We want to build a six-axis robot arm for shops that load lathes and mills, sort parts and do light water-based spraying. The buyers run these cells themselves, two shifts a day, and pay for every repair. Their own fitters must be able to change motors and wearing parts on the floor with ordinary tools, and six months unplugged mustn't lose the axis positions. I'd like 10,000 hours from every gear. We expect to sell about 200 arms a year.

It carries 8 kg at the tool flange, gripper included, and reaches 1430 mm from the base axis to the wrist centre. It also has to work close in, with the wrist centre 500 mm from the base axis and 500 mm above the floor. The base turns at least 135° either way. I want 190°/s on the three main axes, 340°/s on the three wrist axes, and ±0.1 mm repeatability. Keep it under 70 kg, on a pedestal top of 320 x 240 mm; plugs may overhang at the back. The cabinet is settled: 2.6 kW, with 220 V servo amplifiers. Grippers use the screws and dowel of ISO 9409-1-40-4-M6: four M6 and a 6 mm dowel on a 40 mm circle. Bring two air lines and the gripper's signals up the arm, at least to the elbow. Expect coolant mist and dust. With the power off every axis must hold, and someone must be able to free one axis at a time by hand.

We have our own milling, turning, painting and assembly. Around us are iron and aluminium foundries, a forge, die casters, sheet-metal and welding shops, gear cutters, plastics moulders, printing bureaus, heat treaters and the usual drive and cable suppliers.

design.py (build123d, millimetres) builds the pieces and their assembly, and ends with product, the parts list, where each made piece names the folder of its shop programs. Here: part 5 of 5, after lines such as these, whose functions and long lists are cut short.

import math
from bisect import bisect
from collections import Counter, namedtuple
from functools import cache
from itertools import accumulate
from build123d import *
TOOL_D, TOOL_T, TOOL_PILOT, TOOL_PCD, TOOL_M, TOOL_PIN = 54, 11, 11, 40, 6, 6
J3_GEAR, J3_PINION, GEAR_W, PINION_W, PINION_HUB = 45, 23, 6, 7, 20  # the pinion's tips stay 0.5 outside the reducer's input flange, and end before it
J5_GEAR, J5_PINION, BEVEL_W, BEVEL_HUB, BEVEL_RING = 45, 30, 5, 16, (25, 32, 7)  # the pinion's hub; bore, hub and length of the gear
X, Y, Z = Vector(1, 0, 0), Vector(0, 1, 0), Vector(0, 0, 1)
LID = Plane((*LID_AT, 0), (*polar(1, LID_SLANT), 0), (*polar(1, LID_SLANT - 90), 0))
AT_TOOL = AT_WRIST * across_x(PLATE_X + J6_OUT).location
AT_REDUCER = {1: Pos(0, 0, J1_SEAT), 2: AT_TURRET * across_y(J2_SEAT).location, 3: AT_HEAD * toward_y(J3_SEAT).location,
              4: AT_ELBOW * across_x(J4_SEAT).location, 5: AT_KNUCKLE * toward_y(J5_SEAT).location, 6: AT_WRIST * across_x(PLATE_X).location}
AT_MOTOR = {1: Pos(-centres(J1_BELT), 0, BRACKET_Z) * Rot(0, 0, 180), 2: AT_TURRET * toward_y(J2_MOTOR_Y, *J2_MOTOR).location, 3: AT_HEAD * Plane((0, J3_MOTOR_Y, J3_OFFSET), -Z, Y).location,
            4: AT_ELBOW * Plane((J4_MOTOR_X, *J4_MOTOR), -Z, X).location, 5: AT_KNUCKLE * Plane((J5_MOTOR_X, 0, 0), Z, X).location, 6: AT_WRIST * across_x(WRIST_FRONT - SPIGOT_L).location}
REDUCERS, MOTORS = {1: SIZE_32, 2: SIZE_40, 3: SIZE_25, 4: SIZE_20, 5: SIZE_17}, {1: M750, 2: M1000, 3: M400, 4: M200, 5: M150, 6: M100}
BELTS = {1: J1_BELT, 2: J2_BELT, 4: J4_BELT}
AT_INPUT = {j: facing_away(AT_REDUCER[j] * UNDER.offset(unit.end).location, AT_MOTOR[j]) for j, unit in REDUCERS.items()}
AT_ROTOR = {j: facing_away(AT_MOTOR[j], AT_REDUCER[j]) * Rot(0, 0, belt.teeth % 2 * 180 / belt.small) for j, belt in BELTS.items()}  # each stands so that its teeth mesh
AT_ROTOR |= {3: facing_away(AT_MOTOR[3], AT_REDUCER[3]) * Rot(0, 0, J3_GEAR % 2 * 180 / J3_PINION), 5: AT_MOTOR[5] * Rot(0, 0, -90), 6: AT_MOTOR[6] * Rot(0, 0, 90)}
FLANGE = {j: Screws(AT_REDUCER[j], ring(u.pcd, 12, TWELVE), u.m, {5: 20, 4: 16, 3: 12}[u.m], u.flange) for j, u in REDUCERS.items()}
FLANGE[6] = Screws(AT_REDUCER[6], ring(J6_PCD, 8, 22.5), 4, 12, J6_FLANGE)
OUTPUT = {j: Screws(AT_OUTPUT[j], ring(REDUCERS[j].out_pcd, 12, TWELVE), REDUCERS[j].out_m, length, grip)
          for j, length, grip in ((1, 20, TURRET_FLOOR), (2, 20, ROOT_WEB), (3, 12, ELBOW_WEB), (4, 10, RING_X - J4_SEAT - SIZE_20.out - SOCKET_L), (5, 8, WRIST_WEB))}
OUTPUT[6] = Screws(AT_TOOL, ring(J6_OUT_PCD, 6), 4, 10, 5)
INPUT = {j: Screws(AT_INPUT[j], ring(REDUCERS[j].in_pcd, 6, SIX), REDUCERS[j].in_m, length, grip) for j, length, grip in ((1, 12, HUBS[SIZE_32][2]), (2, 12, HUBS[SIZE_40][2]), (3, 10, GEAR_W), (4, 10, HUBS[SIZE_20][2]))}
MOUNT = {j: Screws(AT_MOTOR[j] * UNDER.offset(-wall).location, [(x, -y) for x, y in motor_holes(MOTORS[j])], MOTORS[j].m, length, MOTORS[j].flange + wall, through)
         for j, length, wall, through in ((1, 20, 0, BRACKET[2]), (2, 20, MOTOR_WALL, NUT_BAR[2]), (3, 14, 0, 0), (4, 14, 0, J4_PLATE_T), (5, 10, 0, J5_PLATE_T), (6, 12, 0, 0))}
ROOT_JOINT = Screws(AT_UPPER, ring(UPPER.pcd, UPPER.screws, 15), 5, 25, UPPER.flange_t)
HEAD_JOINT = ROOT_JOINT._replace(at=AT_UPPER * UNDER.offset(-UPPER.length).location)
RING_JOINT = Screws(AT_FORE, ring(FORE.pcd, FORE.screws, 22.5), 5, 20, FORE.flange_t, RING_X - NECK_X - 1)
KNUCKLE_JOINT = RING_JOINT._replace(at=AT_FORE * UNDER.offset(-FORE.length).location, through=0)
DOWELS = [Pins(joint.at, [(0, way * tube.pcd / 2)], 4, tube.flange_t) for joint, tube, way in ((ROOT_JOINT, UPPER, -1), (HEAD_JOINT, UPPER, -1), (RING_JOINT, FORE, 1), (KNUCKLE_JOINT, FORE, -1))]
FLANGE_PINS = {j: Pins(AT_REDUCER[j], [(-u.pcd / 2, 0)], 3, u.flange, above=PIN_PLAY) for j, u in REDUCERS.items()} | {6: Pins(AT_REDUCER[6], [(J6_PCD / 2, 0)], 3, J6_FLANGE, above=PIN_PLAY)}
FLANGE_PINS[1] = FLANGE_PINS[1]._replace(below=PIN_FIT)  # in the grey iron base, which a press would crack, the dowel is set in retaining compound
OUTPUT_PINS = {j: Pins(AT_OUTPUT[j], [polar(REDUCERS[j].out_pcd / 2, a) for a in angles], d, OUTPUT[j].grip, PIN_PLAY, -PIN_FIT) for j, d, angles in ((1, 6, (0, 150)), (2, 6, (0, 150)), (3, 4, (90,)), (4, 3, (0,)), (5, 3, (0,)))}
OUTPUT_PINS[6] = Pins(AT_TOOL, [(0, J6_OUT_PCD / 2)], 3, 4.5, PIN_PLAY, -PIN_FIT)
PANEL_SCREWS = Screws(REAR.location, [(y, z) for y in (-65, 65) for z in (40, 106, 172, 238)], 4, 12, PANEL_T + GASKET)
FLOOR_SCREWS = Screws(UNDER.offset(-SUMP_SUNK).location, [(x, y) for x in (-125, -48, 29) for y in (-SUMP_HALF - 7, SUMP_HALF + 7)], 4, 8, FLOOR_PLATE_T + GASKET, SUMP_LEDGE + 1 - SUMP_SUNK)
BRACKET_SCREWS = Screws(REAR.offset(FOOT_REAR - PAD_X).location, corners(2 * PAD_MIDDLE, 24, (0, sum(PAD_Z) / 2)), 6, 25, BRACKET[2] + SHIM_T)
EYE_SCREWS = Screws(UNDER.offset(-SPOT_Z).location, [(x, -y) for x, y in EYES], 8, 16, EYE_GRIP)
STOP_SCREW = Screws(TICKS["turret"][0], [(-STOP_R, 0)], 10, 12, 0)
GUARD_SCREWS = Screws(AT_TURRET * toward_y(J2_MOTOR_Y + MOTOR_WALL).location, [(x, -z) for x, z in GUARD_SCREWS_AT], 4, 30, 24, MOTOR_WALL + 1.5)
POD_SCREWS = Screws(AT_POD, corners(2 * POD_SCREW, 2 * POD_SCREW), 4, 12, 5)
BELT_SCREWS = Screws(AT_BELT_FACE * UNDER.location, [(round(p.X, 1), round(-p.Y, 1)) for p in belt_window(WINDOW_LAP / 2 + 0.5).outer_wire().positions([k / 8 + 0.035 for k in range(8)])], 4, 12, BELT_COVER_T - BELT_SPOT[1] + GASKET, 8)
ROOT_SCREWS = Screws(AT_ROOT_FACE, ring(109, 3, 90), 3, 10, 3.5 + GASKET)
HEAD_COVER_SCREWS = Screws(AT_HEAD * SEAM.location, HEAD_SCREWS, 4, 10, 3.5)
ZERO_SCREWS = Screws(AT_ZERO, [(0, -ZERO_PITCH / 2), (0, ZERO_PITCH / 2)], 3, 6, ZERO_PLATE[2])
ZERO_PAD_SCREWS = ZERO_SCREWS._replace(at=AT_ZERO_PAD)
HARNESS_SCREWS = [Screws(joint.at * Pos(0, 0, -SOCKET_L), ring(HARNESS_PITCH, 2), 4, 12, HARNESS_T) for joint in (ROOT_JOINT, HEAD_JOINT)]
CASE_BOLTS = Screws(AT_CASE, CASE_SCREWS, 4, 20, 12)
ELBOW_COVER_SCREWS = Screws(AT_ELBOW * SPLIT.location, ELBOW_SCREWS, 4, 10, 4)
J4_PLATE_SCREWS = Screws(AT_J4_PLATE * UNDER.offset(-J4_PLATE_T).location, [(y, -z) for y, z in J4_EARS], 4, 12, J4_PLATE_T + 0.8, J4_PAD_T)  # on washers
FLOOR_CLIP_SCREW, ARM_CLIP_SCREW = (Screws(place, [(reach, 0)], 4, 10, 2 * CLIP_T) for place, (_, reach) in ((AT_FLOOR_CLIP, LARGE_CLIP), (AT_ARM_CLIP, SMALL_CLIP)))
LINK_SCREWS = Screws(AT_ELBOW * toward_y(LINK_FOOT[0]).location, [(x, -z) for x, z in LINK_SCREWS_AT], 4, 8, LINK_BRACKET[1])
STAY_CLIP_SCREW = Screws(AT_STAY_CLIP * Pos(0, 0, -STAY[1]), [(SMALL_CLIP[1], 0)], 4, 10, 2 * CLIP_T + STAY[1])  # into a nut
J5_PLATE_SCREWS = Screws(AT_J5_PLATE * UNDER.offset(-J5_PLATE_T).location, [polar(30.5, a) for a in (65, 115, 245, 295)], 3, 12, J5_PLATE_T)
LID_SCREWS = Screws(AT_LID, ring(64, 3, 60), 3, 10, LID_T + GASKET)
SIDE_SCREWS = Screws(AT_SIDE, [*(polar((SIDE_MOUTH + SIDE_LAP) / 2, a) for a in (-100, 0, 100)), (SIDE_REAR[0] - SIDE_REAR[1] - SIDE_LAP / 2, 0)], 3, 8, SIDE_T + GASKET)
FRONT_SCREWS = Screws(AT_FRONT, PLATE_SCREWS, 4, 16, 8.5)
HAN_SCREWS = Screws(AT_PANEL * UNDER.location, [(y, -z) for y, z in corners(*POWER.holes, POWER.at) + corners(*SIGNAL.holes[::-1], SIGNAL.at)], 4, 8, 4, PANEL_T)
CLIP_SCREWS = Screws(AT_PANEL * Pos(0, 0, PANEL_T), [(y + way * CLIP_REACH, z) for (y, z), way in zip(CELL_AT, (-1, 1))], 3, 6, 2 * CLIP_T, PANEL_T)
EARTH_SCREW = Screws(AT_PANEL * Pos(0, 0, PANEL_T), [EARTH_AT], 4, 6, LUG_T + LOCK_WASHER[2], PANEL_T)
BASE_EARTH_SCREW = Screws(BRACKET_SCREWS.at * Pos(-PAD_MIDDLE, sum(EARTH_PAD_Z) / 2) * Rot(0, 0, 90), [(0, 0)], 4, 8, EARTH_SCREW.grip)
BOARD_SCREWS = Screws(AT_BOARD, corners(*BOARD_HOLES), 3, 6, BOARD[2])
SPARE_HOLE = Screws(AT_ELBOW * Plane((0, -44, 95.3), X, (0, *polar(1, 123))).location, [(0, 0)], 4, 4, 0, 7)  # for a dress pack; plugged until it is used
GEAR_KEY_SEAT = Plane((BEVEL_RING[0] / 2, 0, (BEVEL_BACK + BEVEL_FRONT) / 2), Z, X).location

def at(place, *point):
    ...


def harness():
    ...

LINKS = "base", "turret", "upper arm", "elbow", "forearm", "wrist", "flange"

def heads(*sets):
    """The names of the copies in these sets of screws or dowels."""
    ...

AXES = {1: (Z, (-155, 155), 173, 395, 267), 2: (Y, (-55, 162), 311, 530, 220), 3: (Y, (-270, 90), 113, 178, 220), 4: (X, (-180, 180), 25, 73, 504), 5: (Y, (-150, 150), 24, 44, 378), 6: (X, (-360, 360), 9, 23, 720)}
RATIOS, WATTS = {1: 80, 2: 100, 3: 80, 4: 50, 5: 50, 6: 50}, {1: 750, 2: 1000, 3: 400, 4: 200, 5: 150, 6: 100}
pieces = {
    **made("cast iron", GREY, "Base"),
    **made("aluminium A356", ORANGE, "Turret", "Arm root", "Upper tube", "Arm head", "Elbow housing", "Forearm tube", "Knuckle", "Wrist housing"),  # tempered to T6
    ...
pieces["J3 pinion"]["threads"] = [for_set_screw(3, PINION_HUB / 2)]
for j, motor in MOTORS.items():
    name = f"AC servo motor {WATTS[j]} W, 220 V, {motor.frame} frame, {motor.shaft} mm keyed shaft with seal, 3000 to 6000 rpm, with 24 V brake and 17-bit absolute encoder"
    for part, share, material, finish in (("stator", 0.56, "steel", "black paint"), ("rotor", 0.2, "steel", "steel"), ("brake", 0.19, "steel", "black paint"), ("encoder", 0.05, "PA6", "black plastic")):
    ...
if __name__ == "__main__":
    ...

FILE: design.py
    def one(*names):
        return [f"{name}-1" for name in names]

    def several(name, *numbers):
        return [f"{name}-{k}" for k in numbers]

    def motor_case(j):
        return one(f"J{j} stator", f"J{j} brake", f"J{j} encoder")

    def reducer_case(j):
        return one(f"J{j} reducer housing", *[f"J{j} seal band"] * (j < 3))

    def fixed_side(j):
        return motor_case(j) + reducer_case(j) + heads(FLANGE[j], FLANGE_PINS[j], MOUNT[j])

    def driven_side(j):
        return one(f"J{j} reducer output") + SLEEVE.get(j, []) + heads(OUTPUT[j], OUTPUT_PINS[j])

    SLEEVE = {1: ["Large sleeve-1"], 2: ["Large sleeve-2"], 3: ["Middle sleeve-1"], 4: ["Forearm sleeve-1"], 5: ["Small sleeve-1"]}
    DRIVER = {1: "Motor pulley 30-1", 2: "Motor pulley 30-2", 3: "J3 pinion-1", 4: "Motor pulley 40-1", 5: "Bevel pinion-1", 6: "J6 wave generator-1"}
    DRIVEN = {1: "Large pulley-1", 2: "Shoulder pulley-1", 3: "J3 gear-1", 4: "Small pulley-1", 5: "Bevel gear-1"}
    SET_SCREW = dict(zip((1, 2, 4, 3, 5, 6), several("Set screw M4x8", 1, 2, 3) + several("Set screw M3x3", 1, 2, 3)))
    PLUGS = several("Roof plug", *range(1, 13))
    WRIST_SOCKETS, WRIST_PLUGS = (several(f"Wrist {half}", 1, 2) + several(f"Encoder {half}", 1, 2) for half in ("socket", "plug"))
    bodies = {
        "base": one("Base"),
        "turret": [*driven_side(1), *fixed_side(2), *one("Turret", "Motor cover", "Motor gasket", "Belt cover", "Belt gasket", "Belt guard", "J2 belt", "Turret bush", "Shoulder zero plate", "Stop buffer"), *several("Nut bar", 1, 2), *PLUGS,
                   *heads(POD_SCREWS, BELT_SCREWS, GUARD_SCREWS, ZERO_PAD_SCREWS, STOP_SCREW)],
        "upper arm": [*driven_side(2), *fixed_side(3), *one("Arm root", "Upper tube", "Arm head", "Root cover", "Root gasket", "Root bush", "Head cover", "Head gasket", "Zero plate"),
                      *one("J3 gear case", "Case gasket", "Pinion gasket", "J3 lip seal", "Case plug", "Edge guard"), *several("Harness plate", 1, 2), *one("Grommet", "Lead bush"),
                      *heads(ROOT_JOINT, HEAD_JOINT, *DOWELS[:2], ROOT_SCREWS, ZERO_SCREWS, HEAD_COVER_SCREWS, CASE_BOLTS, *HARNESS_SCREWS)],
        "elbow": [*driven_side(3), *fixed_side(4), *one("Elbow housing", "Elbow cover", "Elbow gasket", "J4 motor plate", "J4 belt", "Elbow bush", "Spare plug", "Small clip", "Link bracket"), "Clip standoff-2", *WRIST_SOCKETS, *WRIST_PLUGS,
                  *several("Washer", 1, 2, 3), *several("Air union", 3, 4), *several("Union nut", 3, 4), "Signal socket-2", "Socket nut-3", *heads(ELBOW_COVER_SCREWS, J4_PLATE_SCREWS, LINK_SCREWS, ARM_CLIP_SCREW)],
        "forearm": [*driven_side(4), *fixed_side(5), *one("Adapter ring", "Forearm tube", "Knuckle", "Knuckle cover", "Knuckle gasket", "J5 motor plate", "Grease plug", "J5 lip seal", "Cable stay", "Cable liner", "Clip nut"), "Small clip-2",
                    *several("Sunk screw", 1, 2, 3), *heads(RING_JOINT, KNUCKLE_JOINT, *DOWELS[2:], J5_PLATE_SCREWS, STAY_CLIP_SCREW)],
        "wrist": [*driven_side(5), *fixed_side(6), *one("Wrist housing", "Front plate", "Wrist cover", "Wrist gasket", "Wrist bush", "Access plug"), *heads(FRONT_SCREWS, SIDE_SCREWS)],
        "flange": [*driven_side(6), "Tool flange-1"],
        **{f"J{j} rotor": [f"J{j} rotor-1", DRIVER[j], SET_SCREW[j], *one("Pinion shim", "Pinion key") * (j == 5)] for j in MOTORS},
        **{f"J{j} input": [f"J{j} wave generator-1", DRIVEN[j], *(heads(INPUT[j]) if j in INPUT else ["Gear shim-2", *one("Gear shim", "Gear key", "Circlip")])] for j in REDUCERS},
    }

    def hinge(name, on, moves, place, axis=None):
        return {"name": name, "type": "hinge", "on": on, "moves": moves, "at": list(place.position), "axis": list(axis or Plane(place).z_dir)}

    joints, couples, drives = [], [], []
    for j, (axis, reach, rated, peak, speed) in AXES.items():
        joints += [hinge(f"J{j}", LINKS[j - 1], LINKS[j], AT_REDUCER[j], axis) | {"range": list(reach)}, hinge(f"J{j} motor", LINKS[j - 1], f"J{j} rotor", AT_MOTOR[j], None if j == 5 else axis)]
        couples.append({"follows": f"J{j} input" if j < 6 else "J6 motor", "drive": f"J{j}", "ratio": -RATIOS[j], "between": one(f"J{j} wave generator", f"J{j} reducer output"), "unit": True})
        if j < 6:
            joints.append(hinge(f"J{j} input", LINKS[j - 1], f"J{j} input", AT_INPUT[j], axis))
            stage = {"belt": f"J{j} belt-1"} if j in BELTS else {"ratio": -J3_GEAR / J3_PINION if j == 3 else J5_GEAR / J5_PINION}
            couples.append({"follows": f"J{j} motor", "drive": f"J{j} input", "between": [DRIVER[j], DRIVEN[j]], **stage})
        drives.append({"joint": f"J{j}", "by": one(f"J{j} stator", f"J{j} rotor"), "rated": rated, "peak": peak, "speed": speed, "brake": True})

    def put(copies, way, travel=300):
        return {"put": copies, "from": list(way), "travel": travel}

    def thread_in(copies, *moves):
        return {"put": copies, "path": [list(move) for move in moves]}

    def out_of(place):
        return Plane(place).z_dir

    def drive_in(*sets):
        return [put(heads(screws), out_of(screws.at)) for screws in sets]

    def group(name, steps, way, travel=300):
        return [{"group": name, "steps": steps}, put([f"@{name}"], way, travel)]

    def reducer_in(j):
        """A reducer gets its pulley or gear on the bench, and goes in with it."""
        whole = reducer_case(j) + one(f"J{j} reducer output", f"J{j} wave generator")
        on_input = [[DRIVEN[j]], heads(INPUT[j])] if j in INPUT else [["Gear shim-1"], ["Gear key-1"], [DRIVEN[j]], ["Gear shim-2"], ["Circlip-1"]]
        steps = [{"put": whole}, *(put(copies, out_of(AT_INPUT[j] * GEAR_KEY_SEAT if copies == ["Gear key-1"] else AT_INPUT[j])) for copies in on_input)]
        return [*group(f"J{j} reducer", steps, out_of(AT_REDUCER[j])), *drive_in(FLANGE[j]), put(SLEEVE[j], out_of(AT_REDUCER[j]))]

    def dowelled(name, j, *others):
        """A link gets its dowels on the bench: those for the output that carries it, then the others."""
        return [{"put": one(name)}, put(heads(OUTPUT_PINS[j]), -out_of(OUTPUT_PINS[j].at)), *drive_in(*others)]

    def motor_out(j):
        return {"put": motor_case(j) + one(f"J{j} rotor")}

    def keyed_on(j):
        return [put([DRIVER[j]], out_of(AT_MOTOR[j])), put([SET_SCREW[j]], Plane(AT_ROTOR[j]).y_dir)]

    def belt_on(j):
        return {"put": one(f"J{j} belt"), "in_place": "wound"}  # an endless belt, slipped over its pulleys while the motor is slack

    def shut(name, screws, way=None):
        return [put(one(f"{name} gasket"), way or out_of(screws.at)), put(one(f"{name} cover"), way or out_of(screws.at))]

    def fittings(outside, union_nuts, socket_nuts):
        return [put(outside, -X), put(several("Union nut", *union_nuts) + several("Socket nut", *socket_nuts), X)]

    def into_elbow(copies):
        return thread_in(copies, Y * 45, Vector(-1, 0.5, 0) * 300)

    def holder(k, way, *rubbers):
        return [*group(f"harness plate {k}", [{"put": [f"Harness plate-{k}"]}, *(put(one(name), Z) for name in rubbers)], way), *drive_in(HARNESS_SCREWS[k - 1])]

    # The harness is drawn up from the base as each link is added, and the forearm's cables are drawn back from the wrist; each bush is opened at its slit.
    # Only their crimped contacts pass the sleeves, in a sheath: they are pushed into the connectors' housings afterwards.
    # A new J2 belt goes on over guard and harness, with nothing unplugged. That of J1 goes over the harness's panel end: the heavy connectors' inserts come out to the rear,
    # the small leads and the tubes unplug, and the battery board and its cells go through the belt still plugged in, so that no encoder loses its count.
    order = [
        {"put": one("Base")}, put(several("Eye nut", 1, 2), Z), *drive_in(EYE_SCREWS, FLANGE_PINS[1]), *reducer_in(1), put(["Earth lug-2"], -X), put(["Lock washer-2"], -X), *drive_in(BASE_EARTH_SCREW),
        *group("J1 motor", [motor_out(1), *keyed_on(1), put(one("J1 motor bracket"), Z), *drive_in(MOUNT[1])], -X),
        *drive_in(BRACKET_SCREWS), belt_on(1), put(several("Jack screw", 1, 2), -X), thread_in(several("Bracket shim", 1, 2), -Z * 58, -X * 300),
        *group("turret", [*dowelled("Turret", 1, FLANGE_PINS[2]), put(one("Turret bush"), -Z), *drive_in(STOP_SCREW), put(one("Stop buffer"), -Z)], Z), *drive_in(OUTPUT[1]), put(PLUGS, Z),
        *reducer_in(2), put(one("Shoulder zero plate"), -Y), *drive_in(ZERO_PAD_SCREWS),
        *group("J2 motor", [motor_out(2), *keyed_on(2)], -Y), put(several("Nut bar", 1, 2), Y), *drive_in(MOUNT[2]), put(one("Belt guard"), Y), *drive_in(GUARD_SCREWS), belt_on(2),
        *group("arm root", dowelled("Arm root", 2, DOWELS[0]), -Y), *drive_in(OUTPUT[2]), *holder(1, Z, "Root bush"), put(one("Upper tube"), Z),
        *(thread_in([name], Z * 27, Vector(*p) * 4) for name, p in zip(heads(ROOT_JOINT), ROOT_JOINT.points)),
        *group("head", [{"put": one("Arm head")}, *drive_in(DOWELS[1], FLANGE_PINS[3]), *holder(2, -Z, "Grommet", "Lead bush"), put(one("Zero plate"), X), *drive_in(ZERO_SCREWS), *reducer_in(3),
                        *group("gear case", [{"put": one("J3 gear case")}, put(one("J3 lip seal", "Case gasket"), Y), put(one("Pinion gasket"), -Y)], -Y), *drive_in(CASE_BOLTS),
                        *group("J3 motor", [motor_out(3), *keyed_on(3), put(one("Edge guard"), -Z)], -Y), *drive_in(MOUNT[3]), put(one("Case plug"), -Y)], Z),
        *(thread_in([name], -Z * 27, at(HEAD_JOINT.at, *p) * 4 - HEAD_JOINT.at.position * 4) for name, p in zip(heads(HEAD_JOINT), HEAD_JOINT.points)),
        *group("elbow housing", dowelled("Elbow housing", 3, FLANGE_PINS[4]), Y), into_elbow(heads(OUTPUT[3])), into_elbow(one("Elbow bush")), put(one("Spare plug"), out_of(SPARE_HOLE.at)), *reducer_in(4),
        {"group": "wrist connectors", "steps": [{"put": one("Link bracket")}, put(["Clip standoff-2"], -Y), put(one("Small clip"), Y), *drive_in(ARM_CLIP_SCREW), *(put(list(pair), -X) for pair in zip(WRIST_SOCKETS, WRIST_PLUGS))]},
        thread_in(["@wrist connectors"], Y * 10, Z * 25, Vector(-1, 0.3, 0) * 300), *drive_in(LINK_SCREWS),
        {"group": "J4 motor", "steps": [motor_out(4), *keyed_on(4), put(one("J4 motor plate"), X), *drive_in(MOUNT[4])]}, thread_in(["@J4 motor"], -X * 40, Y * 6, -X * 300),
        belt_on(4), put(several("Washer", 1, 2, 3), -X), *drive_in(J4_PLATE_SCREWS),  # the belt comes in on the motor's pulley, and slides on to the other, which has no flanges
        *group("adapter ring", dowelled("Adapter ring", 4, DOWELS[2]), X), *drive_in(OUTPUT[4]), put(one("Forearm tube"), X),
        *(thread_in([name], X * 22, at(RING_JOINT.at, *p) * 4 - RING_JOINT.at.position * 4) for name, p in zip(heads(RING_JOINT), RING_JOINT.points)),
        *group("knuckle", [{"put": one("Knuckle")}, *drive_in(DOWELS[3], FLANGE_PINS[5]), put(one("J5 lip seal"), Y), *reducer_in(5), put(one("Wrist bush"), Y), put(one("Cable liner"), -X),
                           *group("J5 motor", [motor_out(5), put(one("J5 motor plate"), X), *drive_in(MOUNT[5]), put(one("Pinion shim"), X), put(one("Pinion key"), Plane(AT_ROTOR[5]).x_dir), *keyed_on(5)], -X),
                           *group("stay", [{"put": one("Cable stay")}, put(["Small clip-2"], Z), *drive_in(STAY_CLIP_SCREW), put(one("Clip nut"), -Z)], -X), *drive_in(J5_PLATE_SCREWS), put(one("Grease plug"), Z)], X),
        *(thread_in([name], -X * 22, at(KNUCKLE_JOINT.at, *p) * 4 - KNUCKLE_JOINT.at.position * 4) for name, p in zip(heads(KNUCKLE_JOINT), KNUCKLE_JOINT.points)),
        *group("wrist housing", dowelled("Wrist housing", 5), Y), *drive_in(OUTPUT[5]),
        *group("J6 drive", [motor_out(6), *group("front plate", [{"put": one("Front plate")}, *drive_in(FLANGE_PINS[6])], X), *drive_in(MOUNT[6]),
                            put(reducer_case(6) + one("J6 reducer output", "J6 wave generator"), X), *drive_in(FLANGE[6]),
                            put([SET_SCREW[6]], -Y), put(one("Access plug"), -Y), *group("tool flange", dowelled("Tool flange", 6), X), *drive_in(OUTPUT[6])], X),
        *drive_in(FRONT_SCREWS), *shut("Wrist", SIDE_SCREWS), *drive_in(SIDE_SCREWS), *shut("Knuckle", LID_SCREWS), put(several("Sunk screw", 1, 2, 3), LID.z_dir),
        put(one("Elbow gasket"), -X), *group("elbow cover", [{"put": one("Elbow cover")}, *fittings([*several("Air union", 3, 4), "Signal socket-2"], (3, 4), (3,))], -X), *drive_in(ELBOW_COVER_SCREWS),
        *shut("Head", HEAD_COVER_SCREWS, -Y), *drive_in(HEAD_COVER_SCREWS), *shut("Root", ROOT_SCREWS), *drive_in(ROOT_SCREWS),
        *shut("Motor", POD_SCREWS), *shut("Belt", BELT_SCREWS), *drive_in(POD_SCREWS, BELT_SCREWS), put(one("Panel gasket"), -X),
        *group("panel", [{"put": one("Connector panel")}, put(several("Standoff", 1, 2, 3, 4), -X), *(put(one(f"{name} connector", f"{name} insert"), -X) for name in ("Heavy", "Encoder")), *drive_in(HAN_SCREWS),
                         *fittings(several("Air union", 1, 2) + one("Signal socket", "Brake socket", "Release button"), (1, 2, 5), (1, 2)),
                         put(one("Battery board", "Earth lug"), X), put(one("Lock washer"), X), put(several("Cell clip", 1, 2), X), put(several("Cell", 1, 2), Z), *drive_in(BOARD_SCREWS, EARTH_SCREW, CLIP_SCREWS)], -X),
        *drive_in(PANEL_SCREWS), put(one("Floor gasket"), -Z),
        *group("floor plate", [{"put": one("Floor plate")}, put(one("Clip standoff"), -Z), put(one("Large clip"), Z), *drive_in(FLOOR_CLIP_SCREW)], -Z), *drive_in(FLOOR_SCREWS),
    ]
    pinned_in = [*zip(DOWELS, ("Arm root", "Arm head", "Adapter ring", "Knuckle")), *zip(FLANGE_PINS.values(), ("Base", "Turret", "Arm head", "Elbow housing", "Knuckle", "Front plate")),
                 *zip(OUTPUT_PINS.values(), ("Turret", "Arm root", "Elbow housing", "Adapter ring", "Wrist housing", "Tool flange"))]
    pressed = [("Clip standoff", "Floor plate"), ("Turret bush", "Turret"), ("Root bush", "Harness plate"), ("Elbow bush", "Elbow housing"), ("J3 lip seal", "J3 gear case"), ("J5 lip seal", "Knuckle")]

    product = {
        "name": "Six-axis industrial robot arm, 8 kg, 1430 mm",
        "yearly": 200,
        "pieces": pieces,
        "bodies": bodies,
        # Cap screws are class 12.9, and all screws but the earth's have thread locker, which also seals the through holes; reducer and tube flanges and the J5 motor plate get anaerobic sealant. Neither is listed as a join
        "joins": [*([f"Standoff-{k}", "Connector panel-1", "press"] for k in (1, 2, 3, 4)), *([pin, f"{name}-1", "glue" if name == "Base" else "press"] for pins, name in pinned_in for pin in heads(pins)),
                  *([*one(*pair), "press"] for pair in pressed), ["Wrist bush-1", "Small sleeve-1", "press"], ["Stop buffer-1", *heads(STOP_SCREW), "press"], *([*copies, f"J{j} reducer output-1", "press"] for j, copies in SLEEVE.items()),
                  *([*one(*pair), "glue"] for pair in (("Edge guard", "J3 stator"), ("Case gasket", "J3 gear case"), ("Pinion gasket", "J3 gear case"))),
                  *([f"Cell clip-{k}", f"Cell-{k}", "clamp"] for k in (1, 2)), *([name, "Link bracket-1", "snap"] for name in WRIST_SOCKETS),
                  ["Clip standoff-2", "Link bracket-1", "press"], ["Lead bush-1", "Harness plate-2", "press"]],
        "joints": joints,
        "couples": couples,
        "drives": drives,
        "tools": [{"on": "Tool flange-1", "at": list(at(AT_TOOL, 0, 0, TOOL_T)), "payload_kg": 8}],

        # Rails. All come from the cabinet (three-phase 380 V, 2.6 kW), which holds the fuses, the six amplifiers and the two-channel stop circuit:
        # a stop takes the torque off all amplifiers and the 24 V off the brakes, which then close.
        #   Motors, 220 V three-phase from amplifiers 1 to 6, lasting / peak A: J1 4.4 / 13, J2 5.7 / 17, J3 2.6 / 8, J4 1.6 / 5, J5 1.2 / 3.6, J6 0.9 / 2.7.
        #     Heavy connector (10 A a pin; J1 and J2 take two a phase), then the orange cables: 1 mm2 for J1 and J2, 0.5 for J3 and J4, 0.3 for J5 and J6.
        #     J4, J5 and J6 share one orange and one green cable as far as the elbow; there the four branches of J5 and J6 pass the wrist's connectors: six poles of 600 V 9 A for phases, earth and brake, eight of another pitch for each encoder.
        #   Brakes, 24 V 2.2 A in all from the cabinet's brake outputs 1 to 6: a screened pair for each in the orange cables.
        #     A hand box with its own 24 V battery, on the male brake socket, frees the one that it selects (0.37 A), only while the release button in the common return is held down.
        #   Encoders, 5 V 0.6 A in all and RS-485 from the amplifiers' feedback inputs: encoder connector, then the green cables.
        #   Encoder backup, 3.6 V 0.3 mA from two cells through the fuses and diodes of the battery board: red leads to the encoder connector, then a pair in each green cable.
        #   User signals, 24 V 2 A from the cabinet's I/O: A-coded signal socket, black cable, socket on the elbow. Air, 6 bar: two blue tubes to the elbow.
        #   Earth: yellow leads of 2.5 mm2 from the heavy connector to a screw of their own in the base and in the panel; a core in each orange cable to its motor's frame, which is screwed bare to its link.
        #     The cores are 1.5 mm2 as far as the elbow and 0.75 beyond, so the wrist has 0.05 ohm.
        "cables": harness(),
        "order": order,
        "show": [
            {"move": {"J1": -70, "J2": 48, "J3": 5, "J5": 37, "J6": 90}, "seconds": 1.2},
            {"move": {"J2": 58, "J3": 8, "J5": 24}, "seconds": 0.6},
            {"move": {"J1": -20, "J2": 5, "J3": -20, "J4": 30, "J5": 70, "J6": 0}, "seconds": 1},
            {"move": {"J1": 90, "J2": 25, "J3": -10, "J4": 90, "J5": -60, "J6": -180}, "seconds": 1.4},
            {"move": {"J2": 42, "J3": -38, "J6": -270}, "seconds": 0.7},
            {"move": {f"J{j}": 0 for j in AXES}, "seconds": 1.3},
        ],
        "stands": False,
        "mounted": ["Base-1"],
        "spec": {"grams": 60000, "volts": 220, "watts": 2600, "mates": [["Tool flange-1", f"PCD {TOOL_PCD}"]], "loads": [{"on": "Tool flange-1", "newtons": 80, "way": list(-Z), "at": list(at(AT_TOOL, 0, 0, TOOL_T))}]},
    }
